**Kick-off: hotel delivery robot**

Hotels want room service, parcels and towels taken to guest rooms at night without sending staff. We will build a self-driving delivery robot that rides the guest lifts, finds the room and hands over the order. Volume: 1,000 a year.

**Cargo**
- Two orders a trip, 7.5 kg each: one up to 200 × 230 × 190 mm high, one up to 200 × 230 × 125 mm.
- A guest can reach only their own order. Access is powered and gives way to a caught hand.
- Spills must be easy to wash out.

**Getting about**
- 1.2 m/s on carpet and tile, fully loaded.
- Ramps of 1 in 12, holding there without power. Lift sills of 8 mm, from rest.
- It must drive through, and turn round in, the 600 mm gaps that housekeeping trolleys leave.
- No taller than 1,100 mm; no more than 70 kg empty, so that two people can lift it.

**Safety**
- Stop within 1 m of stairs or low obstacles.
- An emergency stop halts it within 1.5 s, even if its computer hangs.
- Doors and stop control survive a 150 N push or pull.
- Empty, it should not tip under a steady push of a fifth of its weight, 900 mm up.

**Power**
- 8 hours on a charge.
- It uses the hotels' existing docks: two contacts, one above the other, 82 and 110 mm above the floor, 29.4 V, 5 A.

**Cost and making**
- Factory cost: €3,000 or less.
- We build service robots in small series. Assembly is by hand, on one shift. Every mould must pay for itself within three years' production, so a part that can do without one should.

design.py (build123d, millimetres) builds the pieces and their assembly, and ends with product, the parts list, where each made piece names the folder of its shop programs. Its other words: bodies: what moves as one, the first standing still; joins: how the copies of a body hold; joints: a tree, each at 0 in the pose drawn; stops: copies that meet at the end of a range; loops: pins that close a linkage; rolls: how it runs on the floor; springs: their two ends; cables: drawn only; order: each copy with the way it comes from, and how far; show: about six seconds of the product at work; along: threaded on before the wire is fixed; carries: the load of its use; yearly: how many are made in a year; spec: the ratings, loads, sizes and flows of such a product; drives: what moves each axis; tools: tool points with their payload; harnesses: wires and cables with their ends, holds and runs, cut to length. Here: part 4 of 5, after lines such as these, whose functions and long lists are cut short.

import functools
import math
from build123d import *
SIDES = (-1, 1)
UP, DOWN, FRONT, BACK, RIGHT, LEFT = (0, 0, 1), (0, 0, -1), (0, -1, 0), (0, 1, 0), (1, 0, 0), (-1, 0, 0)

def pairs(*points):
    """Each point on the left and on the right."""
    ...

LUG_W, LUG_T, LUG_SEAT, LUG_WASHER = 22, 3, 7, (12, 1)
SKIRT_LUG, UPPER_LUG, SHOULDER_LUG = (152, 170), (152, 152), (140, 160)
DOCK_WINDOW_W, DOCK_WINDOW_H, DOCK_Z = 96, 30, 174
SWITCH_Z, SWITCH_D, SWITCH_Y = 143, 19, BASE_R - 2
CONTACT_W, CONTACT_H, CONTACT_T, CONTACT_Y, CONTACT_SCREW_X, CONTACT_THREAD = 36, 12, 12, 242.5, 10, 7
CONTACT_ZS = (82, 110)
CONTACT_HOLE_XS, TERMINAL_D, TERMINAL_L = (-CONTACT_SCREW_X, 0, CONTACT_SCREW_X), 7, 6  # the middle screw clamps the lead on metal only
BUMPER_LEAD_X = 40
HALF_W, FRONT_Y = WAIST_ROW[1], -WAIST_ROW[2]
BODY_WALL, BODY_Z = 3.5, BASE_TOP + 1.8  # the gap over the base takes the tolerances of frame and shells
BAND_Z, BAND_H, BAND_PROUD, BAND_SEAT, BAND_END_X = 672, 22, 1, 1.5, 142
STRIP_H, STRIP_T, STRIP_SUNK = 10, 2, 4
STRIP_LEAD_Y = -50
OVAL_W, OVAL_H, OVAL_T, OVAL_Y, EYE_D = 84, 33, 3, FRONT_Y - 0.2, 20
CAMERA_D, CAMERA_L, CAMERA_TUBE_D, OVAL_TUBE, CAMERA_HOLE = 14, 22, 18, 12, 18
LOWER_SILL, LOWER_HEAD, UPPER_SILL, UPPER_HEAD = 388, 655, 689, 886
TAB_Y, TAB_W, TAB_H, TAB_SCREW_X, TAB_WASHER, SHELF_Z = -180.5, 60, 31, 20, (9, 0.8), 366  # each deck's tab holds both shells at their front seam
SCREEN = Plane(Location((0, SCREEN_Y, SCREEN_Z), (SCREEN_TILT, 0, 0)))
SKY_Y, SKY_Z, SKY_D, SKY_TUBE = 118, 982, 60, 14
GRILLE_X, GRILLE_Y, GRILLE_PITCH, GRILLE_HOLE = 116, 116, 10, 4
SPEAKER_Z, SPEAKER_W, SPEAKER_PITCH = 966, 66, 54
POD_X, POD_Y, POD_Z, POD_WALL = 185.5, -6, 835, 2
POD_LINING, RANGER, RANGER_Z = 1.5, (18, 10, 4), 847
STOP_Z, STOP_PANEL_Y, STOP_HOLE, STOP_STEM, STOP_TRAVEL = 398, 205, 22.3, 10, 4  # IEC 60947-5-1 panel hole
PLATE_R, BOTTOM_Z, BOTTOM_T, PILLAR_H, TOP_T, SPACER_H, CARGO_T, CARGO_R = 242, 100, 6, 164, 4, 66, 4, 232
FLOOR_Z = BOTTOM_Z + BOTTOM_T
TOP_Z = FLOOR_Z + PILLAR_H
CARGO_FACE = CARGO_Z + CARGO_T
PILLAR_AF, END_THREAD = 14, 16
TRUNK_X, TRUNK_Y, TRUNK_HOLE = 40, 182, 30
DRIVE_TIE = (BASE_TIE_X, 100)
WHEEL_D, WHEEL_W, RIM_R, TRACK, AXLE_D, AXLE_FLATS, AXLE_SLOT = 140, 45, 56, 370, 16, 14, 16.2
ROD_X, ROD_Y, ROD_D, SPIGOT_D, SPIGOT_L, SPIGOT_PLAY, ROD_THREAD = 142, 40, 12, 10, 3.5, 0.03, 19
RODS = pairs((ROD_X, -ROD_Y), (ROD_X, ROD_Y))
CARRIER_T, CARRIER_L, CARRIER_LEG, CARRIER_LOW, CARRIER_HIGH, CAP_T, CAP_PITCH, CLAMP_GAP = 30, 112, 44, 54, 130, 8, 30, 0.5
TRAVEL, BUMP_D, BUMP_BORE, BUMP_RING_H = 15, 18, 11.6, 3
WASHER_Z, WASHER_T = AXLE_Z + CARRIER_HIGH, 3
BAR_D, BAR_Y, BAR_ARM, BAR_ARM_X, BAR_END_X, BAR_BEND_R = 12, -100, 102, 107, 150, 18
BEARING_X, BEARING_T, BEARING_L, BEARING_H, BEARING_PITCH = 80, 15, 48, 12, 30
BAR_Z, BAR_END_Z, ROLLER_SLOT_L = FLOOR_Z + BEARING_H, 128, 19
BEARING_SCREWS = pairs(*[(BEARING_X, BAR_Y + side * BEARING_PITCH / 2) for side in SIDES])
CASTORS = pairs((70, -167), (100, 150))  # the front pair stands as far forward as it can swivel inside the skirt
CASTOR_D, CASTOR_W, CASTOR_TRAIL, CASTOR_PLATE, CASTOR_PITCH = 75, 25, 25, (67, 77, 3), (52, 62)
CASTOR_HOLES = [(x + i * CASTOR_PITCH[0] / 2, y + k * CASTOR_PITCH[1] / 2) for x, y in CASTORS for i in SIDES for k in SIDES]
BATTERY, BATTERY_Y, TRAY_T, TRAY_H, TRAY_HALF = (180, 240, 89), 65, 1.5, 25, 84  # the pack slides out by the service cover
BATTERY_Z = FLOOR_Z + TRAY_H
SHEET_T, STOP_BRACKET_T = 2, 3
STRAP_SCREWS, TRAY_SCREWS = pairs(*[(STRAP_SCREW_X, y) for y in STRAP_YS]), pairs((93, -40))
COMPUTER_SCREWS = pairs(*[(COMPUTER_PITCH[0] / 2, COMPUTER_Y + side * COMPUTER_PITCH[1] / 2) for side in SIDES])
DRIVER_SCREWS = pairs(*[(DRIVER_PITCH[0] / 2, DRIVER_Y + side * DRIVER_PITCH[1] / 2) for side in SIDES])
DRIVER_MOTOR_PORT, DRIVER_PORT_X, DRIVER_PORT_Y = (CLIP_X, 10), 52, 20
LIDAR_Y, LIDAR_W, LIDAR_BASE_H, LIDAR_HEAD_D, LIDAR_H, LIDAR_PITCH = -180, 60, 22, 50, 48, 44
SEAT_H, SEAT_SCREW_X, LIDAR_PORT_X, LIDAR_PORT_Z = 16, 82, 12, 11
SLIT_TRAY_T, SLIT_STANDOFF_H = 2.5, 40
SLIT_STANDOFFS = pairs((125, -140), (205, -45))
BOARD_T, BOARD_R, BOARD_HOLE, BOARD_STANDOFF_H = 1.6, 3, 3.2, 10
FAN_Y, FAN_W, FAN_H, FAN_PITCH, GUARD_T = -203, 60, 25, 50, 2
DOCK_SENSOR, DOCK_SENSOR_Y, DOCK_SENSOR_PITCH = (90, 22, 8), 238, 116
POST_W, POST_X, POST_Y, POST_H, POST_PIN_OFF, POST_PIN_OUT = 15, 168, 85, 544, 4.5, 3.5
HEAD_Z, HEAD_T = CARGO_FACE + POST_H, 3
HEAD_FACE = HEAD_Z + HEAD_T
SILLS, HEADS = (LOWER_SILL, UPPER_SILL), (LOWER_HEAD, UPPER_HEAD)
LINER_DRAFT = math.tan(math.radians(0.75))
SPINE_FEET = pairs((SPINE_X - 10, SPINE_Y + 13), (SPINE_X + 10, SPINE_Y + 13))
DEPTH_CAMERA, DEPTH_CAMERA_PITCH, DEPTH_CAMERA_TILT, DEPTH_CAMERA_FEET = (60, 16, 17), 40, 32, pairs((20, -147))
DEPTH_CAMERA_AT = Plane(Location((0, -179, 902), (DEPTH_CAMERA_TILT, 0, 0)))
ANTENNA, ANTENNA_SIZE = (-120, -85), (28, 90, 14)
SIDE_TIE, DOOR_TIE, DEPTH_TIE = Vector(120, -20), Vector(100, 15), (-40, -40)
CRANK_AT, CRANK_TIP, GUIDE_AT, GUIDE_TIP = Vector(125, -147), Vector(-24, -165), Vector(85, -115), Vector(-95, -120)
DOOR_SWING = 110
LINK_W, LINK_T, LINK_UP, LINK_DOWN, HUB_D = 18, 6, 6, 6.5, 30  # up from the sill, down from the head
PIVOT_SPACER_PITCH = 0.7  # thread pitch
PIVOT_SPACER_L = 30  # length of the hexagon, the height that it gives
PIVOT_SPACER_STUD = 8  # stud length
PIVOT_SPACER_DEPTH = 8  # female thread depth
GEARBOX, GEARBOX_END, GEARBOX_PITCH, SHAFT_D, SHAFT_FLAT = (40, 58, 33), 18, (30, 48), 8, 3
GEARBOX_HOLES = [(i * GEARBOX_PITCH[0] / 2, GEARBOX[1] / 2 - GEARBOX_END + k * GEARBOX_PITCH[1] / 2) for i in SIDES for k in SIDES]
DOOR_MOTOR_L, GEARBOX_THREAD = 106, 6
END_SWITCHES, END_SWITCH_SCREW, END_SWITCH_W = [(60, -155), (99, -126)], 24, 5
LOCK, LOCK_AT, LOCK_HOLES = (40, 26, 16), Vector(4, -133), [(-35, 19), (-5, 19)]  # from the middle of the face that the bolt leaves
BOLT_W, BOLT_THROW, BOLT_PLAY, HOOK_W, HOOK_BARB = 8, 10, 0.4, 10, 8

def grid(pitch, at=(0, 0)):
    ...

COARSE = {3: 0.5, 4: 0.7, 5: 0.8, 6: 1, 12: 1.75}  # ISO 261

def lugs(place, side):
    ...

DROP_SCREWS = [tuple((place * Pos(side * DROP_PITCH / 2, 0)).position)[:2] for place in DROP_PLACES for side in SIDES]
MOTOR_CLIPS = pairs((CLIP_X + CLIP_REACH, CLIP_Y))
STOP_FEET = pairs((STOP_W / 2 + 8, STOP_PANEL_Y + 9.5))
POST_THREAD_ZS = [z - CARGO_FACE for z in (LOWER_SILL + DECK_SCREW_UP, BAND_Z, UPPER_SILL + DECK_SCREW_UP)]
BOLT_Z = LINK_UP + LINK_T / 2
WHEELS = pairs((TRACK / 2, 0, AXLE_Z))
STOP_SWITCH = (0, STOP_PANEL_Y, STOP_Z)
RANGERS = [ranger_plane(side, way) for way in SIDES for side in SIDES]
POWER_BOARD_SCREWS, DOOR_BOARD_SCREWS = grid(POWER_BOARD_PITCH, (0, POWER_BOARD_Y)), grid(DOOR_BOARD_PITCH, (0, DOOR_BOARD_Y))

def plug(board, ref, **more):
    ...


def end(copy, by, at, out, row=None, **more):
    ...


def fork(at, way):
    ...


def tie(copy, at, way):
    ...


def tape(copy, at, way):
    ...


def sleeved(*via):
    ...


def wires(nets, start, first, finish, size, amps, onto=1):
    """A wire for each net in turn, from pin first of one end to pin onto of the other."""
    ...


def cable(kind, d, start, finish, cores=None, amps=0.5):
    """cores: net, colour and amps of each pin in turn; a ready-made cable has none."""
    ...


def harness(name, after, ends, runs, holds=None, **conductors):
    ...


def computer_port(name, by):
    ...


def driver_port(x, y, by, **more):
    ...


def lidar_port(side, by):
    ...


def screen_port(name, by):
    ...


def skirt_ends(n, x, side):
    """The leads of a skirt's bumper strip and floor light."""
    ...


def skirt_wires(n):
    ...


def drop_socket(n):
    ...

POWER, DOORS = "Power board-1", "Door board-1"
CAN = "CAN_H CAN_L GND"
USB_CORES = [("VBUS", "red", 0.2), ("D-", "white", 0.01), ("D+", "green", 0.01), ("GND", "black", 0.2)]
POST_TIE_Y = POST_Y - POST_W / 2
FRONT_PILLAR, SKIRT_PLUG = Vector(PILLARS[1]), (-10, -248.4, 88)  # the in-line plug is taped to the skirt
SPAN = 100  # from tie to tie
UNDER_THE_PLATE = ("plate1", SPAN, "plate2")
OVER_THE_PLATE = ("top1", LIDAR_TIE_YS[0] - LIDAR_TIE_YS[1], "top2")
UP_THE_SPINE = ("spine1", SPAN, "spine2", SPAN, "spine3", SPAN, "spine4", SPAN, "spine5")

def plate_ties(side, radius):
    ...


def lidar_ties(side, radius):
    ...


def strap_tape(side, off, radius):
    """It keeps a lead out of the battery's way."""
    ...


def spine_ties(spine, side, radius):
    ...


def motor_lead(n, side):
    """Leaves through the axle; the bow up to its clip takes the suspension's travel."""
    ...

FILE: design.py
def door_loom():
    ends, runs, leads = {}, [], []
    holds = {"head": tie("Head deck-1", (DOOR_TIE.X, DOOR_TIE.Y, HEAD_FACE + 3.4), RIGHT),
             "post2": tie("Post-4", (POST_X, POST_TIE_Y - 3.4, 820), DOWN), "post1": tie("Post-4", (POST_X, POST_TIE_Y - 2.6, 585), DOWN)}
    for n, (sill, reach) in enumerate(zip(SILLS, (150, 115)), 1):
        board, motor, drop, deck = f"board{n}", f"motor{n}", f"drop{n}", f"deck{n}"
        ends[board] = plug(DOORS, f"J{n + 2}", keyed="white for the lower door, red for the upper")
        ends[motor] = end(f"Door motor-{n}", "JST PH 6", (CRANK_AT.X, CRANK_AT.Y + DOOR_MOTOR_L, sill - SHEET_T - GEARBOX[2] / 2), BACK, RIGHT)
        holds[drop] = tie("Post-4", (POST_X, POST_TIE_Y - 3.4, sill + 40), DOWN)
        holds[deck] = tape(f"Bay deck-{n}", (CRANK_AT.X, -40, sill + 1.6), FRONT)
        runs += [[board, reach, [80 - 8 * n, 45, 928 - 6 * n], "head"], [drop, 165, [166, 45, sill - 12], [135, 5, sill - 18], motor],
                 [drop, 145, [165, 35, sill + 14], [140, 0, sill + 10], deck]]
        leads += wires(f"M{n}B M{n}A", board, 1, motor, "AWG26", 0.7) + wires(f"+3V3 A{n} B{n} GND", board, 3, motor, "AWG26", 0.02, 3)
        for k, (state, (x, y), way) in enumerate(zip(("shut", "open"), END_SWITCHES, ([140, [108, -76, sill + 6], [68, -82, sill + 3]], [74, [113, -74, sill + 2]]))):
            ends[f"{state}{n}"] = end(f"End switch-{2 * n - 1 + k}", "lead", (x, y + END_SWITCH_SCREW + 4, sill + 2), BACK)
            runs.append([deck, *way, f"{state}{n}"])
            leads += wires(f"+12V {state.upper()}{n} GND", board, 7 + 3 * k, f"{state}{n}", "AWG26", 0.02)
        ends[f"lock{n}"] = end(f"Door lock-{n}", "lead", (LOCK_AT.X - 14, LOCK_AT.Y + LOCK[1] / 2, sill + BOLT_Z), BACK)
        holds[f"front{n}"] = tape(f"Bay deck-{n}", (35, -80, sill + 1.2), LEFT)
        runs.append([deck, 122, [108, -76, sill + 10], [60, -78, sill + 8], f"front{n}", 76, [-2, -90, sill + 6], f"lock{n}"])
        leads += wires(f"DOORS LOCK{n}", board, 13, f"lock{n}", "AWG26", 0.25)
    runs.append(sleeved("head", 165, [160, 15, 888], [POST_X, 45, 855], "post2", 92, "drop2", 145, "post1", 158, "drop1"))
    return harness("Door loom", "Post screw-5", ends, runs, holds, wires=leads)


def side_loom(n, side):
    """Taped into the shell on the bench, and plugged to the door board once the shell is on."""
    hand, wall = ("Left", "Right")[n - 1], HALF_W - BODY_WALL
    fitted = {"after": f"@{hand} side"}
    return harness(
        f"{hand} side loom", f"Pod screw-{n}",
        {"board": plug(DOORS, f"J{n + 4}", keyed="each reaches only its own side", **fitted), "pod": plug(f"Pod board-{n}", "J1"),
         "strip": end(f"Waist LED strip-{n}", "solder", (side * (HALF_W - STRIP_SUNK - 0.6), STRIP_LEAD_Y, BAND_Z), (-side, 0, 0), UP, pitch=3)},
        [["board", 155, [side * 75, 10, 915], "head", 85, [side * 165, -22, 885], "wall1", 112, "wall2", 130, [side * 165, -15, 700], "strip"], ["wall1", 60, [side * 166, -20, 835], "pod"]],
        {"head": {**tie("Head deck-1", (side * SIDE_TIE.X, SIDE_TIE.Y, HEAD_FACE + 2), (side, 0, 0)), **fitted},
         **{f"wall{k}": tape(f"{hand} shell-1", (side * (wall - 1.4), -30, z), DOWN) for k, z in ((1, 860), (2, 750))}},
        wires=[*wires("+12V GLOW", "board", 1, "strip", "AWG26", 0.2), *wires(f"+12V GLOW FORE{n}>FORE AFT{n}>AFT GND", "board", 3, "pod", "AWG26", 0.1)])


def pod_lead(n, side):
    sensors = {name: end(f"Pod sensor-{k}", "JST SH 3", RANGERS[k - 1].offset(RANGER[2] + 3).origin, RANGERS[k - 1].z_dir, UP, keyed=f"labelled {name}")
               for name, k in (("fore", n), ("aft", n + 2))}
    return harness(
        f"{('Left', 'Right')[n - 1]} pod lead", f"Pod insert-{n}", {"board": plug(f"Pod board-{n}", "J2"), **sensors},
        [["board", 75, [side * 208, POD_Y + way * 16, 822], name] for way, name in zip(SIDES, sensors)],
        wires=wires("+3V3 FORE GND", "board", 1, "fore", "AWG28", 0.03) + wires("+3V3 AFT GND", "board", 4, "aft", "AWG28", 0.03))


def drop_lead(n, side):
    return harness(
        f"{('Left', 'Right')[n - 3]} drop lead", "Board screw-1", {"board": plug(POWER, f"J{n + 13}"), "sensor": drop_socket(n)},
        [["board", 110, [side * 104, 186, 255], [side * 108, 187, 220], "strap", 85, [side * 112, 199, 125], "floor", 40, [side * 83, 215, 124], "sensor"]],
        {"strap": strap_tape(side, 9, 1.6), "floor": tape("Bottom plate-1", (side * 102, 207, FLOOR_Z + 1.2), (-side * 0.8, 0.6, 0))},  # the battery slides over its end
        wires=wires(f"AUX DROP{n} GND", "board", 1, "sensor", "AWG26", 0.02))


PACK_Y, PACK_LEAD_Z = BATTERY_Y + BATTERY[1] / 2, BATTERY_Z + 74
HARNESSES = [
    harness("Battery lead", "Battery-1", {"pack": end("Battery-1", "lead", (-70, PACK_Y, PACK_LEAD_Z), BACK), "board": plug(POWER, "J1"), "gauge": plug(POWER, "J14")},
            [["pack", 60, [-70, 212, 220], "split"], ["split", 90, [-70, 192, 285], "board"], ["split", 90, [-80, 185, 275], "gauge"]], {"split": fork((-70, 212, 245), UP)},
            wires=wires("GND BAT", "pack", 1, "board", "AWG12 silicone", 16) + wires(CAN, "pack", 3, "gauge", "AWG24", 0.05)),
    harness("Computer supply", "Chassis screw-11", {"board": plug(POWER, "J5"), "computer": computer_port("power", "Mini-Fit 2x1")},
            [sleeved("board", 125, [82, 90, 275], "computer")], wires=wires("+12V GND", "board", 1, "computer", "AWG18", 2.1)),
    harness("Computer bus", "Chassis screw-11", {"board": plug(POWER, "J6"), "computer": computer_port("bus", "JST PH 3")},
            [{"via": ["board", 90, [10, 60, 258], "computer"], "cover": "twisted"}], wires=wires(CAN, "board", 1, "computer", "AWG26", 0.05)),
    harness("Drive supply", "Chassis screw-11", {"board": plug(POWER, "J2"), "driver": driver_port(DRIVER_PORT_X, DRIVER_PORT_Y, "XT60")},
            [["board", 140, [74, 174, 282], [92, 158, 258], [112, 125, 260], "notch", SPAN, *UNDER_THE_PLATE, 150, [96, -140, 232], [74, -148, 198], "driver"]],
            {"notch": tie("Top plate-1", (*DRIVE_TIE, TOP_Z - 4.8), FRONT), **plate_ties(1, 4.8)},
            wires=wires("GND DRIVE", "board", 1, "driver", "AWG12 silicone", 12)),
    motor_lead(1, -1), motor_lead(2, 1), drop_lead(3, -1), drop_lead(4, 1),
    harness("Front skirt leads", "Floor light-1", {"skirt": end("Front skirt-1", "JST SM 4", SKIRT_PLUG, RIGHT, UP, fitted_in_place=True), **skirt_ends(1, BUMPER_LEAD_X, -1)},
            [["skirt", 65, [35, -245, 94], "hem"], ["hem", 46, [42, -234, 62], "bumper"], ["hem", 56, [44, -228, 52], "light"]],
            {"hem": tape("Front skirt-1", (52, -244.5, 76), DOWN)}, wires=skirt_wires(1)),
    harness("Front loom", "Chassis screw-11",
            {"skirt": plug(POWER, "J9", keyed="it reaches no other socket"), "drops": plug(POWER, "J12"), "cooling": plug(POWER, "J11"), "control": plug(POWER, "J15"),
             "driver": driver_port(-DRIVER_PORT_X, DRIVER_PORT_Y, "JST XH 7"), "drop1": drop_socket(1), "drop2": drop_socket(2),
             "inline": end("Front skirt-1", "JST SM 4", SKIRT_PLUG, LEFT, UP, mates="Front skirt leads.skirt", after="@front of base"),
             "fan": end("Fan-1", "lead", (-FAN_W / 2, FAN_Y + 14, FLOOR_Z + FAN_H), LEFT)},
            [*[[housing, length, "board"] for housing, length in (("skirt", 55), ("drops", 75), ("cooling", 70), ("control", 55))],
             sleeved("board", 75, *UNDER_THE_PLATE, 130, [-108, -155, 240], "left"), sleeved("plate2", 130, [-96, -138, 235], [-72, -148, 212], "driver"),
             ["left", 90, "drop1"], ["left", 115, [-75, -185, 138], "fan"], sleeved("left", 295, [-80, -195, 155], [70, -200, 205], "right"), ["right", 90, "drop2"],
             sleeved("left", 180, [-66, -228, 125], [-58, -240, 98], "inline")],
            {"board": fork((-94, 68, 260), FRONT), **plate_ties(-1, 3.8),
             **{hand: tie(f"Pillar-{n}", (side * (FRONT_PILLAR.X - 11.5), FRONT_PILLAR.Y, 180), DOWN) for n, hand, side in ((1, "left", -1), (2, "right", 1))}},
            wires=[*wires("BUMPER1 GND AUX GLOW", "skirt", 1, "inline", "AWG24", 0.35), *wires("AUX GND", "cooling", 1, "fan", "AWG24", 0.17),
                   *wires(f"{CAN} STOP1 STOP2", "control", 1, "driver", "AWG24", 0.05), *wires("BRAKE GND", "control", 6, "driver", "AWG24", 1, 6),  # the CAN pair is twisted
                   *wires("AUX DROP1 GND", "drops", 1, "drop1", "AWG26", 0.02), *wires("AUX DROP2 GND", "drops", 4, "drop2", "AWG26", 0.02)]),
    harness("Rear skirt leads", "Floor light-2", {"skirt": plug(POWER, "J10", fitted_in_place=True, after="@rear of base"), **skirt_ends(2, -BUMPER_LEAD_X, 1)},
            [["skirt", 115, [-104, 172, 256], [-110, 178, 220], "strap", 158, [-92, 195, 125], [-56, 212, 120], [-46, 240, 112], "hem"], ["hem", 46, [-40, 236, 62], "bumper"],
             ["hem", 60, [-46, 228, 52], "light"]],
            {"hem": tape("Rear skirt-1", (-46, 245.7, 82), DOWN), "strap": {**strap_tape(-1, 1, 2), "after": "@rear of base"}}, wires=skirt_wires(2)),
    harness("Charging leads", "Terminal screw-1",
            {"board": plug(POWER, "J3", after="@rear of base"),
             **{pole: end(f"Terminal screw-{n}", "ring M4", (0, CONTACT_Y - TERMINAL_L, z), LEFT, FRONT) for pole, n, z in zip(("minus", "plus"), (1, 2), CONTACT_ZS)}},
            [["board", 120, [-100, 156, 264], [-116, 165, 230], "strap", 110, [-90, 188, 120], "floor"], ["floor", 65, "plus"], ["floor", 75, [-32, 230, 98], "minus"]],
            {"strap": {**strap_tape(-1, -8, 2.4), "after": "@rear of base"}, "floor": {**tape("Bottom plate-1", (-62, 208, FLOOR_Z + 2.4), (0.8, 0.6, 0)), "after": "@rear of base"}},
            wires=wires("GND", "board", 1, "minus", "AWG18 silicone", 5) + wires("CONTACT", "board", 2, "plus", "AWG18 silicone", 5)),
    harness("Cover leads", "Gate screw-3",
            {"board": plug(POWER, "J8"), "switch": end("Main switch-1", "JST XH 3", (0, SWITCH_Y - 28, SWITCH_Z), FRONT, RIGHT),
             "dock": end("Dock sensor-1", "JST PH 3", (0, DOCK_SENSOR_Y - DOCK_SENSOR[2] - 2, DOCK_Z), FRONT, RIGHT)},
            [sleeved("board", 165, [72, 195, 266], [50, 208, 235], "split"), ["split", 80, [4, 202, 150], "switch"], ["split", 42, "dock"]], {"split": fork((12, 203, 200), DOWN)},
            wires=wires("SWITCH ON PUSH", "board", 1, "switch", "AWG24", 1) + wires("AUX DOCK GND", "board", 4, "dock", "AWG24", 0.03)),
    harness("Lidar data", "Chassis screw-11", {"computer": computer_port("lidar", "RJ45"), "lidar": lidar_port(-1, "RJ45")},
            [["computer", 148, [-16, 68, 250], [-24, 64, 284], *OVER_THE_PLATE, 90, "lidar"]], lidar_ties(-1, 2.2),
            cables=[cable("Cat6", 4, "computer", "lidar", amps=0.05)]),
    harness("Power trunk", "Stop bracket screw-1",
            {"base": plug(POWER, "J4"), "loop": plug(POWER, "J7", keyed="red housing"), "head": plug(DOORS, "J1"),
             "stop": end("Stop switch contacts-1", "ferrule", (0, STOP_PANEL_Y - 30, STOP_Z - 10), DOWN, RIGHT, pitch=8)},
            [["base", 60, "board"], ["loop", 70, "board"], sleeved("board", 65, "deck", 115, *UP_THE_SPINE, 135, [58, 170, 940], "head"), ["deck", 75, [20, 180, 362], "stop"]],
            {"board": fork((TRUNK_X, 160, 295), (0, 0.6, 0.8)), "deck": fork((TRUNK_X, TRUNK_Y, CARGO_FACE + 6), UP), **spine_ties("Right spine-1", 1, 2.6)},
            wires=[*wires("HEAD GND DOORS GND", "base", 1, "head", "AWG20", 1.9), *wires("LOOP1 STOP1 LOOP2 STOP2", "loop", 1, "stop", "AWG22", 0.02)]),
    harness("Lidar supply", "Chassis screw-11", {"board": plug(POWER, "J13"), "lidar": lidar_port(1, "JST PH 2")},
            [{"via": ["board", 105, [26, 65, 276], *OVER_THE_PLATE, 105, "lidar"], "cover": "twisted"}], lidar_ties(1, 1.6),
            wires=wires("AUX GND", "board", 1, "lidar", "AWG24", 0.25)),
    harness("Data trunk", "Stop bracket screw-1",
            {"network": computer_port("screen", "RJ45"), "usb": computer_port("depth", "USB-A"), "screen": screen_port("base", "RJ45"),
             "camera": end("Depth camera-1", "USB-C", DEPTH_CAMERA_AT.from_local_coords((-DEPTH_CAMERA[0] / 2, 1, 2)), LEFT, DEPTH_CAMERA_AT.y_dir)},
            [["network", 95, "plate"], ["usb", 95, "plate"], ["plate", 230, [-TRUNK_X - 2, 172, 318], [-TRUNK_X - 2, TRUNK_Y, CARGO_FACE], *UP_THE_SPINE],
             ["spine5", 215, [-55, 170, 935], [-35, 135, 945], [-55, 95, 965], "screen"],
             ["spine5", 300, [-78, 165, 925], [-88, 100, 915], "deck", 175, [-48, -115, 898], [-76, -158, 902], "camera"]],
            {"plate": fork((-48, 110, 285), (0, 0.8, 0.6)), **spine_ties("Left spine-1", -1, 4), "deck": tie("Head deck-1", (*DEPTH_TIE, HEAD_FACE + 2.2), FRONT)},
            cables=[cable("Cat6", 4, "network", "screen", amps=0.05), cable("USB cable", 4, "usb", "camera", amps=0.4)]),
    door_loom(), side_loom(1, -1), side_loom(2, 1), pod_lead(1, -1), pod_lead(2, 1),
    harness("Screen lead", "Post screw-5", {"board": plug(DOORS, "J2"), "screen": screen_port("board", "JST PH 4")},
            [sleeved("board", 150, [45, 140, 945], [50, 100, 955], "screen")], wires=wires("+12V GND TX>RX RX>TX", "board", 1, "screen", "AWG24", 1)),
    harness("Front camera lead", "Post screw-5", {"camera": end("Camera-1", "JST SH 4", (0, OVAL_Y + CAMERA_L, BAND_Z), BACK, RIGHT), "screen": screen_port("front camera", "JST ZH 4")},
            [["camera", 175, [30, -120, 675], [0, -70, 680], "deck1", 92, "deck2", 130, [-162, 50, 676], "post", 240, [-172, 30, 860], [-160, 15, 900], "head",
              235, [-50, 50, 920], [-25, 115, 935], [-25, 90, 965], "screen"]],
            {"deck1": tape("Bay deck-2", (-50, -70, UPPER_SILL - SHEET_T - 1.7), LEFT), "deck2": tape("Bay deck-2", (-120, -20, UPPER_SILL - SHEET_T - 1.7), (-0.6, 0.8, 0)),
             "post": tie("Post-3", (-POST_X, POST_TIE_Y - 1.7, 715), UP), "head": tie("Head deck-1", (-DOOR_TIE.X, DOOR_TIE.Y, HEAD_FACE + 1.7), RIGHT)},
            cables=[cable("4x0.08 screened cable", 3, "screen", "camera", USB_CORES)]),
    harness("Sky camera lead", "Speaker screw-1", {"camera": end("Camera-2", "JST SH 4", (0, SKY_Y, SKY_Z - 2 - CAMERA_L), DOWN, RIGHT), "screen": screen_port("sky camera", "JST GH 4")},
            [{"via": ["camera", 95, [2, 100, 938], "screen"], "cover": "twisted"}], wires=wires("VBUS D- D+ GND", "screen", 1, "camera", "AWG28", 0.2)),
    harness("Speaker lead", "Speaker screw-1", {"speaker": end("Speaker-1", "lead", (GRILLE_X, GRILLE_Y - 22.5, SPEAKER_Z - 22), FRONT), "screen": screen_port("speaker", "JST PH 2")},
            [["speaker", 80, "screen"]], wires=wires("SPK+ SPK-", "screen", 1, "speaker", "AWG24", 1)),
    harness("Antenna lead", "Post screw-5",
            {"antenna": end("Antenna-1", "lead", (ANTENNA[0] + ANTENNA_SIZE[0] / 2, ANTENNA[1] + 30, HEAD_FACE + 8), RIGHT), "screen": screen_port("antenna", "SMA")},
            [["antenna", 255, [-90, -10, 915], [-120, 70, 935], [-100, 100, 960], "screen"]], cables=[cable("coax", 2.8, "antenna", "screen", amps=0.1)]),
]

# ---------------------------------------------------------------- product

def made(name, material, finish, **more):
    return {name: {"folder": name.lower().replace(" ", "_").replace("-", "_"), "material": material, "finish": finish, **more}}


def unit(name, bought, material, finish, grams, **more):
    return {name: {"bought": bought, "material": material, "finish": finish, "grams": grams, **more}}


def thread(d, start, way, length, male=False, pitch=None):
    return {"male": male, "d": d, "pitch": pitch or COARSE[d], "from": list(start), "to": [a + length * b for a, b in zip(start, way)]}


def patch_screw(name, length, washer):
    """For the shells' fixings, tightened to 0.6 N m."""
    return unit(name, f"button head screw M4 x {length} with captive washer {washer[0]} x {washer[1]} and nylon patch", "steel", ZINC, 2,
                threads=[thread(4, (0, 0, 0), DOWN, length - washer[1], True)])


def plate_threads(top, t, by_size):
    return [thread(d, (x, y, top), DOWN, t) for d, points in by_size.items() for x, y in points]


def end_threads(length, d):
    return [thread(d, (0, 0, 0), UP, END_THREAD), thread(d, (0, 0, length), DOWN, END_THREAD)]


def copies(name, first, last=None, step=1):
    return [f"{name}-{number}" for number in range(first, (last or first) + 1, step)]


def put(names, way=None, travel=40):
    step = {"put": [names] if isinstance(names, str) else names}
    return {**step, "from": list(way), "travel": travel} if way else step


def group(name, steps, way, travel):
    return [{"group": name, "steps": steps}, put(f"@{name}", way, travel)]


WHITE, CHAMPAGNE, DARK, SMOKED, LIT = "#dedad2 paint", "#b9a9a0 paint", "#26282c paint", "#101216 plastic", "#2fe3ff plastic"
BLACK, ZINC, ANODISED = "black plastic", "zinc steel", "aluminium"
HUB_MOTOR = "servo hub motor 5.5 inch, 24 V 150 W, 5 N m, 10 pole pairs, 1024-line encoder, two sealed bearings, spring-applied brake 5 N m"
CASTOR = "swivel castor, top plate 77 x 67 for M6, 75 x 25 polyurethane, 75 kg"
DOOR_MOTOR = "worm gear motor 24 V 10 rpm, 3.5 N m, 58 x 40, shaft 8 mm, Hall encoder"
STOP = "emergency stop switch 22 mm, push-pull latching, 2 NC, square stem with cross hole"
MAIN_SWITCH = "key switch 19 mm, three positions, 36 V 3 A"  # run, off, and push: brakes lifted and all else off
DOOR_LOCK = "solenoid latch 24 V 6 W, stroke 10, locked without power, holds 500 N, with release cable"
PANEL_PC = "open-frame touchscreen computer 8 inch, 12 V 10 W, Wi-Fi and 4G"
SEAL = "self-adhesive soft polyurethane foam tape 3 x 5, 3 kPa"
HANDS, BAYS = ("left", "right"), ("lower", "upper")
OUTWARD = (LEFT, RIGHT)
FLANGE_BOLT = "hex flange bolt M6 x {}, class 8.8, zinc plated, DIN 6921"
SCREWS = {  # machine screws that clamp only metal are set with medium thread locker; it is kept off plastics, which it cracks
    "ISO4762 M6x16": ["Chassis screw"], "ISO4762 M6x20": ["Axle screw"], "ISO4762 M4x35": ["Fan screw"], "ISO7380 M6x10": ["Castor screw"], "ISO7380 M5x16": ["Post screw"],
    "ISO7380 M4x10": ["Driver screw"], "ISO7380 M4x12": ["Deck screw", "Terminal screw"], "ISO7380 M4x6": ["Cable clip screw", "Rail screw"], "ISO10642 M4x12": ["Door motor screw"],
    "ISO7380 M4x8": ["Strap screw", "Gate screw", "Computer screw", "Seat screw", "Tray screw", "Contact screw", "Spine screw", "Stop bracket screw", "Pivot screw",
                     "Camera bracket screw", "Cap screw"],
    "ISO7380 M3x6": ["Board screw", "Drop sensor screw", "Depth camera screw"], "ISO7380 M3x8": ["End switch screw", "Door lock screw", "Lidar screw"],
    "TAPPING 2.9x9.5": ["Dock sensor screw", "Door screw", "Liner screw", "Speaker screw", "Frame screw"], "ISO7380 M3x10": ["Pod screw"], "INSERT M3x6": ["Pod insert"],
    "ISO2338 6x16": ["Crank dowel"], "ISO2338 8x12": ["Stop peg"], "ISO2338 3x14": ["Post dowel"], "ISO2338 4x14": ["Stop pad pin"], "DIN6799 5": ["Retaining clip"],
    "STANDOFF M3x10": ["Clinch standoff"], "STANDOFF M4x7": ["Pivot standoff"],
    "CLINCH M4": ["Rail nut", "Head nut", "Spine nut", "Gate nut", "Tab nut"], "CLINCH M3": ["End switch nut", "Door lock nut"],
}

PIECES = {
    **made("Front skirt", "ABS", WHITE), **made("Front shoulder", "ABS", WHITE), **made("Rear skirt", "ABS", WHITE), **made("Service cover", "ABS", WHITE),
    **made("Dock window", "PC", SMOKED), **made("Slit tray", "ABS", "#b4b2ae plastic"),
    **made("Left shell", "ABS", CHAMPAGNE), **made("Right shell", "ABS", CHAMPAGNE), **made("Lower door", "ABS", CHAMPAGNE), **made("Upper door", "ABS", CHAMPAGNE),
    **made("Lower liner", "ABS", "light grey plastic"), **made("Upper liner", "ABS", "light grey plastic"), **made("Spill tray", "ABS", "dark grey plastic"),
    **made("Lower jamb", "ABS", "light grey plastic"), **made("Upper jamb", "ABS", "light grey plastic"),
    **made("Lower door pan", "ABS", "light grey plastic"), **made("Upper door pan", "ABS", "light grey plastic"),
    **made("Left pod", "ABS", WHITE), **made("Right pod", "ABS", WHITE), **made("Pod window", "PC", SMOKED), **made("Pod lens", "acrylic", LIT),
    **made("Waist lens", "PC", LIT), **made("Oval window", "PC", SMOKED), **made("Notch window", "PC", SMOKED),
    **made("Top cap", "PC-ABS", DARK), **made("Sky window", "acrylic", "#34373c plastic"),
    **made("Poster frame", "ABS", CHAMPAGNE), **made("Poster pane", "acrylic", "clear"), **made("Stop pad", "ABS", "#d0202c plastic"),
    **made("Bottom plate", "mild steel S235", "black paint", threads=plate_threads(BOTTOM_T, BOTTOM_T, {
        6: CASTOR_HOLES + BEARING_SCREWS, 4: STRAP_SCREWS + TRAY_SCREWS + MOTOR_CLIPS + grid((FAN_PITCH, FAN_PITCH), (0, FAN_Y)) + lugs(SKIRT_LUG, -1) + lugs(SKIRT_LUG, 1), 3: DROP_SCREWS})),
    **made("Top plate", "mild steel S235", "black paint", threads=plate_threads(TOP_T, TOP_T, {
        4: DRIVER_SCREWS + COMPUTER_SCREWS + SLIT_STANDOFFS + pairs((SEAT_SCREW_X, LIDAR_Y)) + lugs(UPPER_LUG, -1) + lugs(UPPER_LUG, 1)})),
    **made("Cargo deck", "mild steel S235", "black paint", threads=plate_threads(CARGO_T, CARGO_T, {4: SPINE_FEET + STOP_FEET + lugs(SHOULDER_LUG, -1)})),
    **made("Pillar", "free-cutting steel 11SMnPb30", ZINC, threads=end_threads(PILLAR_H, 6)),
    **made("Deck spacer", "free-cutting steel 11SMnPb30", ZINC, threads=end_threads(SPACER_H, 6)),
    **made("Guide rod", "hardened shaft steel", "steel", threads=[thread(6, (0, 0, -SPIGOT_L), UP, ROD_THREAD), thread(6, (0, 0, PILLAR_H + SPIGOT_L), DOWN, ROD_THREAD)]),
    **made("Wheel carrier", "aluminium 6061-T6", ANODISED, threads=[thread(6, (0, side * CAP_PITCH / 2, CLAMP_GAP - AXLE_FLATS / 2), UP, END_THREAD) for side in SIDES]),
    **made("Axle cap", "structural steel S355", ZINC), **made("Spring", "spring steel", "steel"),
    **made("Bush spacer", "aluminium 6063-T6", "aluminium"), **made("Anti-roll bar", "structural steel S355", ZINC), **made("Bar bearing", "acetal (POM)", BLACK),
    **made("Bump ring", "rubber NR", "black rubber"), **made("Bump sleeve", "rubber NR", "black rubber"),
    **made("Battery tray", "galvanised steel DX51D", ZINC), **made("Battery strap", "galvanised steel DX51D", ZINC), **made("Lidar seat", "galvanised steel DX51D", ZINC),
    **made("Battery gate", "galvanised steel DX51D", ZINC), **made("Camera bracket", "galvanised steel DX51D", ZINC),
    **made("Charging contact", "brass C360", "nickel", threads=[thread(4, (x, 0, 0), UP, CONTACT_THREAD) for x in CONTACT_HOLE_XS]),
    **made("Post", "aluminium 6063-T6", ANODISED, threads=[*end_threads(POST_H, 5), *[thread(4, (-POST_W / 2, 0, z), RIGHT, POST_W) for z in POST_THREAD_ZS]]),
    **made("Bay deck", "structural steel S355", ZINC), **made("Liner rail", "galvanised steel DX51D", ZINC), **made("Stop bracket", "structural steel S355", ZINC),
    **made("Head deck", "aluminium 5052-H32", ANODISED, threads=plate_threads(HEAD_T, HEAD_T, {3: DOOR_BOARD_SCREWS})),
    **made("Left spine", "galvanised steel DX51D", ZINC), **made("Right spine", "galvanised steel DX51D", ZINC),
    **made("Lower arm", "mild steel S235", ZINC), **made("Upper arm", "mild steel S235", ZINC), **made("Guide link", "mild steel S235", ZINC),
    **made("Lower crank shaft", "mild steel S235", ZINC), **made("Upper crank shaft", "mild steel S235", ZINC),
    **made("Foot plate", "mild steel S235", ZINC), **made("Clutch hub", "steel C45", "steel"),
    **made("Lower foot bracket", "galvanised steel DX51D", ZINC), **made("Upper foot bracket", "galvanised steel DX51D", ZINC), **made("Head bracket", "galvanised steel DX51D", ZINC),
    **made("Pivot plate", "galvanised steel DX51D", ZINC), **made("Door pin", "stainless steel 303", "stainless steel"),
    **made("Power board", "FR4", "green plastic"), **made("Door board", "FR4", "green plastic"), **made("Pod board", "FR4", "white plastic"),
    **unit("Hub motor stator", HUB_MOTOR, "steel", "steel", 1350), **unit("Hub motor rotor", HUB_MOTOR, "aluminium", "black paint", 950), **unit("Hub motor tyre", HUB_MOTOR, "rubber", "black rubber", 300),
    **unit("Hub motor brake", HUB_MOTOR, "steel", "blackened steel", 600),
    **unit("Door lock", DOOR_LOCK, "zinc steel", ZINC, 70), **unit("Door latch", DOOR_LOCK, "stainless steel", "stainless steel", 17),
    **unit("Castor plate", CASTOR, "zinc steel", ZINC, 165), **unit("Castor fork", CASTOR, "zinc steel", ZINC, 194), **unit("Castor wheel", CASTOR, "rubber", "grey", 87),
    **unit("Door motor", DOOR_MOTOR, "zinc alloy", "zinc alloy", 400, threads=plate_threads(0, GEARBOX_THREAD, {4: GEARBOX_HOLES})), **unit("Door motor shaft", DOOR_MOTOR, "steel", "steel", 45),
    **unit("Battery", "lithium-ion battery 7S10P 25.2 V 35 Ah, 240 x 180 x 89, with protection board, thermistor, charge gauge on CAN and 30 A fuse", "pvc", "#1f5fc4 plastic", 4800),
    **unit("Battery pad", "self-adhesive EPDM foam tape 25 x 3, 170 long", "foam", "black rubber", 2),
    **unit("Navigation computer", "fanless embedded computer 12 V 25 W with inertial sensor, CAN, USB and two Ethernet ports", "aluminium", "dark grey paint", 1100),
    **unit("Wheel driver", "dual hub-motor servo driver 24 V, 15 A a channel, CAN with terminator, two quick-stop inputs, brake supply passed to the motor plugs, 150 x 97 x 31", "aluminium", "black paint", 430),
    **unit("Lidar", "2D lidar 25 m, 270 degrees, 12 V 3 W, Ethernet", "pc", BLACK, 190, threads=[thread(3, (x, y, 0), UP, 8) for x, y in grid((LIDAR_PITCH, LIDAR_PITCH))]),
    **unit("Depth camera", "stereo depth camera, 91 x 58 degrees, 0.2 to 3.5 m, USB 5 V 2 W", "aluminium", BLACK, 35,
           threads=[thread(3, (side * DEPTH_CAMERA_PITCH / 2, DEPTH_CAMERA[1] / 2, 0), FRONT, 6) for side in SIDES]),
    **unit("Pod sensor", "self-adhesive infrared time-of-flight distance sensor 1.3 m, 3.3 V 0.1 W, pulse output", "abs", BLACK, 1),
    **unit("Camera", "bullet camera module 14 x 22, USB 5 V 0.8 W", "aluminium", BLACK, 8),
    **unit("Drop sensor", "infrared cliff sensor 12 V 0.2 W, NPN open collector", "abs", BLACK, 8), **unit("Dock sensor", "infrared docking receiver 12 V 0.3 W, NPN open collector", "abs", BLACK, 22),
    **unit("End switch", "inductive proximity switch 5 x 5, 12 V, NPN, range 1.6 mm", "pbt", BLACK, 4),
    **unit("Touchscreen", PANEL_PC, "glass", "#0c0d10 plastic", 520), **unit("Touchscreen display", PANEL_PC, "glass", "#a9d8f5 plastic", 90),
    **unit("Speaker", "voice speaker 66 mm square, 4 ohm 5 W, with leads", "steel", "blackened steel", 140), **unit("Antenna", "self-adhesive Wi-Fi and 4G antenna for metal, 90 x 28", "abs", BLACK, 35),
    **unit("Fan", "axial fan 60 x 60 x 25, 12 V 2 W, 38 m3/h", "pbt", BLACK, 55), **unit("Fan guard", "finger guard for a 60 mm fan", "abs", BLACK, 5),
    **unit("Bumper strip", "self-adhesive ribbon switch 17 x 2, 790 long, 24 V, with 8.2 kilohm end resistor", "pvc", "#1c3a9c plastic", 35),
    **unit("Floor light", "LED neon strip 6 x 16, blue, 12 V 4 W, 750 long, self-adhesive", "pvc", "#1e9bff plastic", 85),
    **unit("Waist LED strip", "LED strip 10 mm, 60 a metre, ice blue, 12 V 2.5 W, self-adhesive", "pvc", "white plastic", 14),
    **unit("Lower door seal", f"{SEAL}, 1 m", "foam", "black rubber", 1), **unit("Upper door seal", f"{SEAL}, 0.85 m", "foam", "black rubber", 1),
    **unit("Main switch", MAIN_SWITCH, "stainless steel", "stainless steel", 22, threads=[thread(SWITCH_D, (0, 0, 0), DOWN, 14, True, 1)]),
    **unit("Main switch nut", MAIN_SWITCH, "brass", "nickel", 3, threads=[thread(SWITCH_D, (0, 0, 0), UP, 3, pitch=1)]),
    **unit("Stop switch body", STOP, "pa6", BLACK, 14, threads=[thread(22, (0, 0, 0), DOWN, 11, True, 1.5)]), **unit("Stop switch stem", STOP, "pa6", BLACK, 6),
    **unit("Stop switch nut", STOP, "pa6", "grey plastic", 4, threads=[thread(22, (0, 0, 0), UP, 6, pitch=1.5)]), **unit("Stop switch contacts", STOP, "pa6", "grey plastic", 28),
    **unit("Ball bush", "linear ball bush 12 x 21 x 30, standard, 410 N", "bearing steel", "steel", 32),
    **unit("Slide bush", "flanged plain bush 12 x 14 x 15, flange 20, plastic", "acetal", "dark grey plastic", 1),
    **unit("Foot bush", "flanged plain bush 18 x 20 x 6, flange 26, plastic", "acetal", "dark grey plastic", 1),
    **unit("Tolerance ring", "tolerance ring 12 x 13.5 x 10, slips at 4 N m", "stainless steel", "stainless steel", 1),
    **unit("Pivot bush", "flanged plain bush 6 x 8 x 6, flange 12, plastic", "acetal", "dark grey plastic", 0.3),
    **unit("Top bush", "flanged plain bush 6 x 8 x 4, flange 12, plastic", "acetal", "dark grey plastic", 0.2),
    **unit("Pivot spacer", "male-female hexagon standoff M4 x 30 + 8, 7 across flats, brass", "brass", "brass", 10.82,
           threads=[thread(4, (0, 0, -1.5 * PIVOT_SPACER_PITCH), DOWN, PIVOT_SPACER_STUD - 1.5 * PIVOT_SPACER_PITCH, True), thread(4, (0, 0, PIVOT_SPACER_L), DOWN, PIVOT_SPACER_DEPTH)]),
    **unit("Rod bolt", FLANGE_BOLT.format(16), "steel", ZINC, 8, threads=[thread(6, (0, 0, 0), DOWN, 16, True)]),
    **unit("Bearing bolt", FLANGE_BOLT.format(30), "steel", ZINC, 11, threads=[thread(6, (0, 0, -12), DOWN, 18, True)]),
    **patch_screw("Skirt screw", 10, LUG_WASHER), **patch_screw("Lug screw", 10, LUG_WASHER), **patch_screw("Shell screw", 16, TAB_WASHER),
    **unit("Camera grommet", "push-in cable bushing of rubber, hole 18, bore 14, for 2 mm sheet", "rubber", "black rubber", 1),
    **unit("Terminal sleeve", "brass round spacer M4 x 6, plain, outside 7", "brass", "nickel", 1.2),
    **unit("Spring seat washer", "large washer ISO 7093 M12", "steel", ZINC, 22),
    **unit("Trunk grommet", "push-in cable bushing of rubber, hole 30, bore 24, for 4 mm sheet", "rubber", "black rubber", 3),
    **unit("Peg grommet", "push-in peg socket of rubber, hole 12, peg 8, for 3 mm sheet, pull-out 15 N", "rubber", "black rubber", 1),
    **unit("Cable clip", "nylon P-clip for a 7 mm cable, M4", "pa6", BLACK, 1),
    **unit("Board standoff", "hexagon standoff M3 x 10, male-female", "brass", "brass", 2, threads=[thread(3, (0, 0, 0), DOWN, 6, True), thread(3, (0, 0, BOARD_STANDOFF_H), DOWN, 7)]),
    **unit("Tray standoff", "hexagon standoff M4 x 40, male-female", "brass", "nickel", 14, threads=[thread(4, (0, 0, 0), DOWN, 6, True), thread(4, (0, 0, SLIT_STANDOFF_H), DOWN, 7)]),
    **{name: {"bought": size} for size, names in SCREWS.items() for name in names},
}


def drive_steps(n):
    return group(f"{HANDS[n - 1]} drive", [
        put(f"Wheel carrier-{n}"), put(copies("Ball bush", n, 4, 2), UP, 90), put(copies("Bush spacer", n, 4, 2), UP, 60), put(copies("Ball bush", n + 4, 8, 2), UP),
        put([f"Hub motor {part}-{n}" for part in ("stator", "rotor", "tyre", "brake")], OUTWARD[n - 1], 60), put(f"Axle cap-{n}", DOWN, 70), put(copies("Axle screw", n, 4, 2), DOWN, 80),
    ], OUTWARD[n - 1], 40)

def gate_steps(n, way):
    return [*group(f"gate {n}", [put(f"Battery gate-{n}"), put(f"Battery pad-{n}", (BACK, FRONT)[n - 1])], way, 100), put(copies("Gate screw", 2 * n - 1, 2 * n), UP)]


def bay_deck_steps(n):
    foot = [put(f"Foot plate-{n}"), put([f"Foot bush-{n}", f"Stop peg-{n}"], UP)]
    two, four = (2 * n - 1, 2 * n), (4 * n - 3, 4 * n)
    return [*group(f"{BAYS[n - 1]} deck", [
        put(f"Bay deck-{n}"), put(copies("Rail nut", *four) + copies("End switch nut", *two) + copies("Door lock nut", *two), DOWN),
        *([put([*copies("Tab nut", 1, 2), "Camera grommet-1"], BACK)] if n == 2 else []),
        put([f"Door motor-{n}", f"Door motor shaft-{n}"], DOWN), *group(f"{BAYS[n - 1]} foot", foot, UP, 40), put(copies("Door motor screw", *four), UP),
        put(copies("End switch", *two), UP), put([f"Door lock-{n}", f"Door latch-{n}"], UP), put(copies("End switch screw", *two) + copies("Door lock screw", *two), UP),
    ], UP, 600), put(copies("Deck screw", 4 * n - 3, 4 * n, 2), RIGHT), put(copies("Deck screw", 4 * n - 2, 4 * n, 2), LEFT),
        put(copies("Liner rail", *two), UP), put(copies("Rail screw", *four), UP)]


def door_steps(n):
    """Door and links are pinned together on the bench, lying on the door's face, and are set on the motor's shaft as one."""
    bay = BAYS[n - 1].capitalize()
    crank = [put(f"{bay} crank shaft-1"), put(f"Lower arm-{n}", DOWN), put(f"Upper arm-{n}", UP), put([f"Crank dowel-{n}", f"Pivot bush-{n}"], UP), put(f"Pivot bush-{n + 2}", DOWN),
             put(f"Tolerance ring-{n}", DOWN), put(f"Clutch hub-{n}", DOWN)]
    link = [put(f"Guide link-{n}"), put(f"Pivot bush-{n + 4}", DOWN), put(f"Pivot bush-{n + 6}", UP)]
    plate = [put(f"Pivot plate-{n}"), put([f"Top bush-{n}", *copies("Pivot standoff", 3 * n - 2, 3 * n)], DOWN), *([put(copies("Pivot spacer", 1, 3), UP)] if n == 1 else []),
             put(f"Door pin-{n + 6}", UP), *group(f"{bay} guide", link, DOWN, 40), put(f"Retaining clip-{n + 6}", LEFT, 20)]
    return [{"group": f"{bay} door", "steps": [
        put(f"{bay} door-1"), put([f"{bay} door pan-1", f"{bay} foot bracket-1", f"Head bracket-{n}"], BACK, 70), put(copies("Door screw", 8 * n - 7, 8 * n), BACK, 90),
        *group(f"{bay} crank", crank, BACK, 90), put(f"Door pin-{n}", UP, 14), put(f"Door pin-{n + 2}", DOWN, 14), put(copies("Retaining clip", n, 4, 2), LEFT, 20),
        *group(f"{bay} pivot", plate, UP, 40), put(f"Door pin-{n + 4}", DOWN), put(f"Retaining clip-{n + 4}", LEFT, 20),
    ]}, {"put": [f"@{bay} door"], "path": [[0, 0, 25], [0, -120, 0]]}]


def shell_steps(n):
    hand, out, inward = HANDS[n - 1].capitalize(), OUTWARD[n - 1], OUTWARD[2 - n]
    lining = [put(f"Pod window-{n}"), put(f"Pod sensor-{n}", BACK, 20), put(f"Pod sensor-{n + 2}", FRONT, 20)]
    pod = [put(f"{hand} pod-1"), put(f"Pod lens-{n}", inward), *group(f"{hand} lining", lining, inward, 40), put(copies("Pod insert", n, 4, 2), inward), put(f"Pod board-{n}", inward)]
    return [*group(f"{hand} side", [put(f"{hand} shell-1"), put(f"Waist LED strip-{n}", out, 200), *group(f"{hand} ear", pod, out, 60), put(copies("Pod screw", n, 4, 2), inward),
                                    put(f"Waist lens-{n}", out, 200)], out, 260),
            put(f"Shell screw-{n}", FRONT), put(copies("Lug screw", n + 2, 6, 2), UP, 110)]


ORDER = [
    put("Bottom plate-1"),
    *[put([f"Castor {part}-{n}" for part in ("plate", "fork", "wheel")], DOWN) for n in range(1, 5)], put(copies("Castor screw", 1, 16), DOWN, 20),
    put(copies("Pillar", 1, 6) + copies("Guide rod", 1, 4), UP), put(copies("Chassis screw", 1, 6) + copies("Rod bolt", 1, 4), DOWN),
    put(copies("Bump ring", 1, 4) + copies("Bar bearing", 1, 2), UP, 180),
    *group("axle", [put("Anti-roll bar-1"), put("Slide bush-1", LEFT), put("Slide bush-2", RIGHT), *drive_steps(1), *drive_steps(2)], UP, 290),
    put(copies("Bar bearing", 3, 4), UP), put(copies("Bearing bolt", 1, 4), UP), *[put(copies(name, 1, 4), UP, 130) for name in ("Spring seat washer", "Bump sleeve", "Spring")],
    *group("battery tray", [put("Battery tray-1"), put(copies("Gate nut", 1, 4), DOWN), *gate_steps(1, UP)], UP, 180),
    *[step for n in (1, 2) for step in group(f"strap {n}", [put(f"Battery strap-{n}"), put(copies("Clinch standoff", 2 * n - 1, 2 * n), DOWN, 130)], UP, 180)],
    put(copies("Strap screw", 1, 6), UP), put(copies("Drop sensor", 1, 4), UP), put(copies("Drop sensor screw", 1, 8), UP),
    put("Power board-1", UP), put(copies("Board screw", 1, 4), UP), put("Fan guard-1", UP), put("Fan-1", UP), put(copies("Fan screw", 1, 4), UP, 50),
    *group("upper chassis", [
        put("Top plate-1"), put(copies("Deck spacer", 1, 6), UP), put(copies("Chassis screw", 13, 18), DOWN), put(copies("Tray standoff", 1, 4), UP),
        put(["Wheel driver-1", "Navigation computer-1"], DOWN), put(copies("Driver screw", 1, 4) + copies("Computer screw", 1, 4), DOWN),
        *group("lidar", [put("Lidar seat-1"), put("Lidar-1", UP), put(copies("Lidar screw", 1, 4), DOWN)], UP, 80), put(copies("Seat screw", 1, 2), UP),
    ], UP, 80),
    put(copies("Chassis screw", 7, 12) + copies("Rod bolt", 5, 8), UP), put(copies("Cable clip", 1, 2), DOWN), put(copies("Cable clip screw", 1, 2), DOWN),
    *group("front of base", [put("Front skirt-1"), put("Bumper strip-1", FRONT, 280), put("Floor light-1", DOWN)], FRONT, 280),
    *[{"put": [f"Skirt screw-{n}"], "path": [[0, 0, 45], [0, 40, 0], [-37 * side, 0, 0], [0, 400, 0]]} for n, side in enumerate(SIDES, 1)],
    put(copies("Skirt screw", 5, 6), DOWN), put("Slit tray-1", UP), put(copies("Tray screw", 1, 4), UP),
    *group("cargo frame", [
        put("Cargo deck-1"), *[step for n in range(1, 5) for step in group(f"post {n}", [put(f"Post-{n}"), put(f"Post dowel-{n}", DOWN)], UP, 40)],
        put(copies("Post screw", 1, 4), DOWN), put(copies("Trunk grommet", 1, 2), UP),
    ], UP, 60),
    put(copies("Chassis screw", 19, 24), UP), put("Front shoulder-1", FRONT, 280), put(copies("Skirt screw", 9, 10), UP),
    *bay_deck_steps(1), *door_steps(1), *bay_deck_steps(2), put(copies("Pivot screw", 1, 3), UP), *door_steps(2),
    *group("head", [
        put("Head deck-1"), put(copies("Head nut", 1, 8), DOWN), put(copies("Head nut", 9, 10), FRONT),
        *group("depth camera", [put("Camera bracket-1"), put("Depth camera-1", -DEPTH_CAMERA_AT.y_dir), put(copies("Depth camera screw", 1, 2), DEPTH_CAMERA_AT.y_dir)], UP, 40),
        put(copies("Camera bracket screw", 1, 2), UP),
        put(copies("Board standoff", 1, 4), UP), put("Door board-1", UP), put(copies("Board screw", 5, 8), UP), put(["Antenna-1", *copies("Peg grommet", 5, 6)], UP),
        put("Notch window-1", FRONT), put(copies("Lug screw", 1, 2), UP),
    ], UP, 60),
    put(copies("Post screw", 5, 8) + copies("Pivot screw", 4, 6), UP),
    *[step for n, bay in enumerate(("Lower", "Upper"), 1) for step in group(
        f"{bay} bay", [put(f"{bay} liner-1"), put(f"{bay} jamb-1", FRONT, 80), {"put": [f"Spill tray-{n}"], "path": [[0, 0, 20], [-20, 0, 0], [0, -380, 0]]},
                       put(f"{bay} door seal-1", FRONT, 80)], (0, 1, LINER_DRAFT), 480)],
    *[step for n, hand in enumerate(HANDS, 1) for step in group(f"{hand} spine", [put(f"{hand.capitalize()} spine-1"), put(f"Spine nut-{n}", FRONT)], UP, 620)],
    put(copies("Spine screw", 1, 4), UP), put(copies("Spine screw", 5, 6) + copies("Liner screw", 1, 8), BACK),
    *group("stop switch", [put("Stop bracket-1"), put(["Stop switch body-1", "Stop switch stem-1"], BACK), put("Stop switch nut-1", FRONT), put("Stop switch contacts-1", FRONT),
                           put("Stop pad-1", BACK, 60), put("Stop pad pin-1", DOWN, 70)], UP, 60),
    put(copies("Stop bracket screw", 1, 2), UP, 110),
    *group("rear of base", [
        put("Rear skirt-1"), put("Bumper strip-2", BACK, 280), put("Floor light-2", DOWN), put(copies("Peg grommet", 1, 4), BACK, 80),
        put(copies("Charging contact", 1, 2), BACK), put(copies("Contact screw", 1, 4) + copies("Terminal sleeve", 1, 2), FRONT), put(copies("Terminal screw", 1, 2), FRONT),
    ], BACK, 280),
    *[{"put": [f"Skirt screw-{n}"], "path": [[0, 0, 70], [-35 * side, 0, 0], [0, 120, 0]]} for n, side in enumerate(SIDES, 3)], put(copies("Skirt screw", 7, 8), DOWN),
    *shell_steps(1), *shell_steps(2),
    *group("front camera", [put("Oval window-1"), put("Camera-1", BACK)], FRONT, 60),
    *group("top", [
        put("Top cap-1"), put(["Touchscreen-1", "Touchscreen display-1"], SCREEN.z_dir, 60), put("Sky window-1", UP), put("Camera-2", DOWN),
        put("Speaker-1", DOWN), put(copies("Speaker screw", 1, 4), DOWN),
    ], UP, 110),
    put(copies("Cap screw", 1, 2), BACK),
    *group("poster", [put("Poster frame-1"), put("Poster pane-1", BACK)], BACK, 90), put(copies("Frame screw", 1, 3, 2), LEFT), put(copies("Frame screw", 2, 4, 2), RIGHT),
    put("Battery-1", BACK, 330), *gate_steps(2, BACK),
    *group("service cover", [
        put("Service cover-1"), put("Dock window-1", BACK), put("Dock sensor-1", FRONT), put(copies("Dock sensor screw", 1, 2), FRONT), put("Main switch-1", BACK), put("Main switch nut-1", FRONT),
    ], BACK, 90),
]

BODIES, JOINTS = {"chassis": ["Bottom plate-1"]}, []


def joint(name, kind, parent, members, at, axis, **more):
    BODIES[name] = members
    JOINTS.append({"name": name, "type": kind, "on": parent, "moves": name, "at": list(at), "axis": list(axis), **more})


for n, (hand, hub) in enumerate(zip(HANDS, WHEELS), 1):
    joint(f"{hand} suspension", "slide", "chassis",
          [*[f"{part}-{n}" for part in ("Wheel carrier", "Hub motor stator", "Hub motor brake", "Axle cap")], *copies("Ball bush", n, 8, 2),
           *[copy for part in ("Axle screw", "Bush spacer", "Spring seat washer") for copy in copies(part, n, 4, 2)]],
          (*RODS[n - 1], WASHER_Z), UP, range=[-TRAVEL, TRAVEL])
    joint(f"{hand} wheel", "hinge", f"{hand} suspension", [f"Hub motor rotor-{n}", f"Hub motor tyre-{n}"], hub, RIGHT)
joint("anti-roll bar", "hinge", "chassis", ["Anti-roll bar-1", *copies("Slide bush", 1, 2)], (BEARING_X, BAR_Y, BAR_Z), RIGHT)
for n, (x, y) in enumerate(CASTORS, 1):
    joint(f"castor {n} swivel", "hinge", "chassis", [f"Castor fork-{n}"], (x, y, BOTTOM_Z - 10), UP)
    joint(f"castor {n} wheel", "hinge", f"castor {n} swivel", [f"Castor wheel-{n}"], (x, y + CASTOR_TRAIL, CASTOR_D / 2), RIGHT)
for n, (bay, sill, head) in enumerate(zip(BAYS, SILLS, HEADS), 1):
    low, high = Vector(0, 0, sill + LINK_UP + LINK_T / 2), Vector(0, 0, head - LINK_DOWN - LINK_T / 2)
    joint(f"{bay} latch", "slide", "chassis", [f"Door latch-{n}"], LOCK_AT + low, LEFT, range=[0, BOLT_THROW])
    joint(f"{bay} crank", "hinge", "chassis",
          [f"{bay.capitalize()} crank shaft-1", *[f"{part}-{n}" for part in ("Lower arm", "Upper arm", "Crank dowel", "Tolerance ring", "Clutch hub", "Door motor shaft")],
           *copies("Pivot bush", n, 4, 2)], CRANK_AT + low, UP, range=[0, DOOR_SWING], after={f"{bay} latch": BOLT_THROW})
    joint(f"{bay} guide", "hinge", "chassis", [f"Guide link-{n}", *copies("Pivot bush", n + 4, 8, 2)], GUIDE_AT + high, UP)
    joint(f"{bay} door", "hinge", f"{bay} crank",
          [*[f"{bay.capitalize()} {part}-1" for part in ("door", "door pan", "foot bracket")], f"Head bracket-{n}", *copies("Door screw", 8 * n - 7, 8 * n),
           *copies("Door pin", n, 6, 2), *copies("Retaining clip", n, 6, 2)], CRANK_TIP + low, UP)
joint("stop pad", "slide", "chassis", ["Stop switch stem-1", "Stop pad-1", "Stop pad pin-1"], STOP_SWITCH, FRONT, range=[0, STOP_TRAVEL], holds_by=["Stop switch body-1", "Stop switch stem-1"])

BAY_LOAD = 7.5  # kg in each bay
HAND = 150  # N, of a guest who leans on a door or strikes the stop pad

product = {
    "name": "Hotel delivery robot",
    "yearly": 1000,
    "pieces": PIECES,
    "bodies": BODIES,
    "joints": JOINTS,
    "joins": [
        # Plain bushes are sold oversize for an H7 bore, and the dowels are m6; they are drawn as fitted
        *[[f"{part}-{n}", f"Foot plate-{n}", "press"] for part in ("Foot bush", "Stop peg") for n in (1, 2)],
        *[[f"Post dowel-{n}", f"Post-{n}", "press"] for n in range(1, 5)], ["Stop pad pin-1", "Stop switch stem-1", "press"],
        *[[f"Clutch hub-{n}", f"Tolerance ring-{n}", "press"] for n in (1, 2)],
        *[[f"Pivot bush-{2 * k + n}", f"{link}-{n}", "press"] for k, link in enumerate(("Lower arm", "Upper arm", "Guide link", "Guide link")) for n in (1, 2)],
        *[[f"Top bush-{n}", f"Pivot plate-{n}", "press"] for n in (1, 2)],
        *[[f"{part}-{n}", f"{bay.capitalize()} crank shaft-1", by] for n, bay in enumerate(BAYS, 1)
          for part, by in (("Crank dowel", "press"), ("Tolerance ring", "press"), ("Lower arm", "weld"), ("Upper arm", "weld"))],  # MAG fillets in a jig, between the arms
        # Clinch parts cold-flow the sheet into their grooves, and the knurled inserts are set hot
        *[[f"Clinch standoff-{n}", f"Battery strap-{(n + 1) // 2}", "press"] for n in range(1, 5)], *[[f"Gate nut-{n}", "Battery tray-1", "press"] for n in range(1, 5)],
        *[[f"Pivot standoff-{n}", f"Pivot plate-{(n + 2) // 3}", "press"] for n in range(1, 7)], *[[f"Tab nut-{n}", "Bay deck-2", "press"] for n in (1, 2)],
        *[[nut, f"Bay deck-{n}", "press"] for n in (1, 2)
          for nut in copies("Rail nut", 4 * n - 3, 4 * n) + copies("End switch nut", 2 * n - 1, 2 * n) + copies("Door lock nut", 2 * n - 1, 2 * n)],
        *[[nut, "Head deck-1", "press"] for nut in copies("Head nut", 1, 10)], ["Spine nut-1", "Left spine-1", "press"], ["Spine nut-2", "Right spine-1", "press"],
        *[[f"Pod insert-{n}", "Left pod-1" if n % 2 else "Right pod-1", "press"] for n in range(1, 5)],
        *[[f"{bump}-{n}", f"Guide rod-{n}", "press"] for bump in ("Bump ring", "Bump sleeve") for n in range(1, 5)],
        *[[f"Trunk grommet-{n}", "Cargo deck-1", "snap"] for n in (1, 2)], ["Camera grommet-1", "Bay deck-2", "snap"], ["Camera-1", "Camera grommet-1", "press"],
        *[[f"Peg grommet-{n}", "Rear skirt-1" if n < 5 else "Head deck-1", "snap"] for n in range(1, 7)],
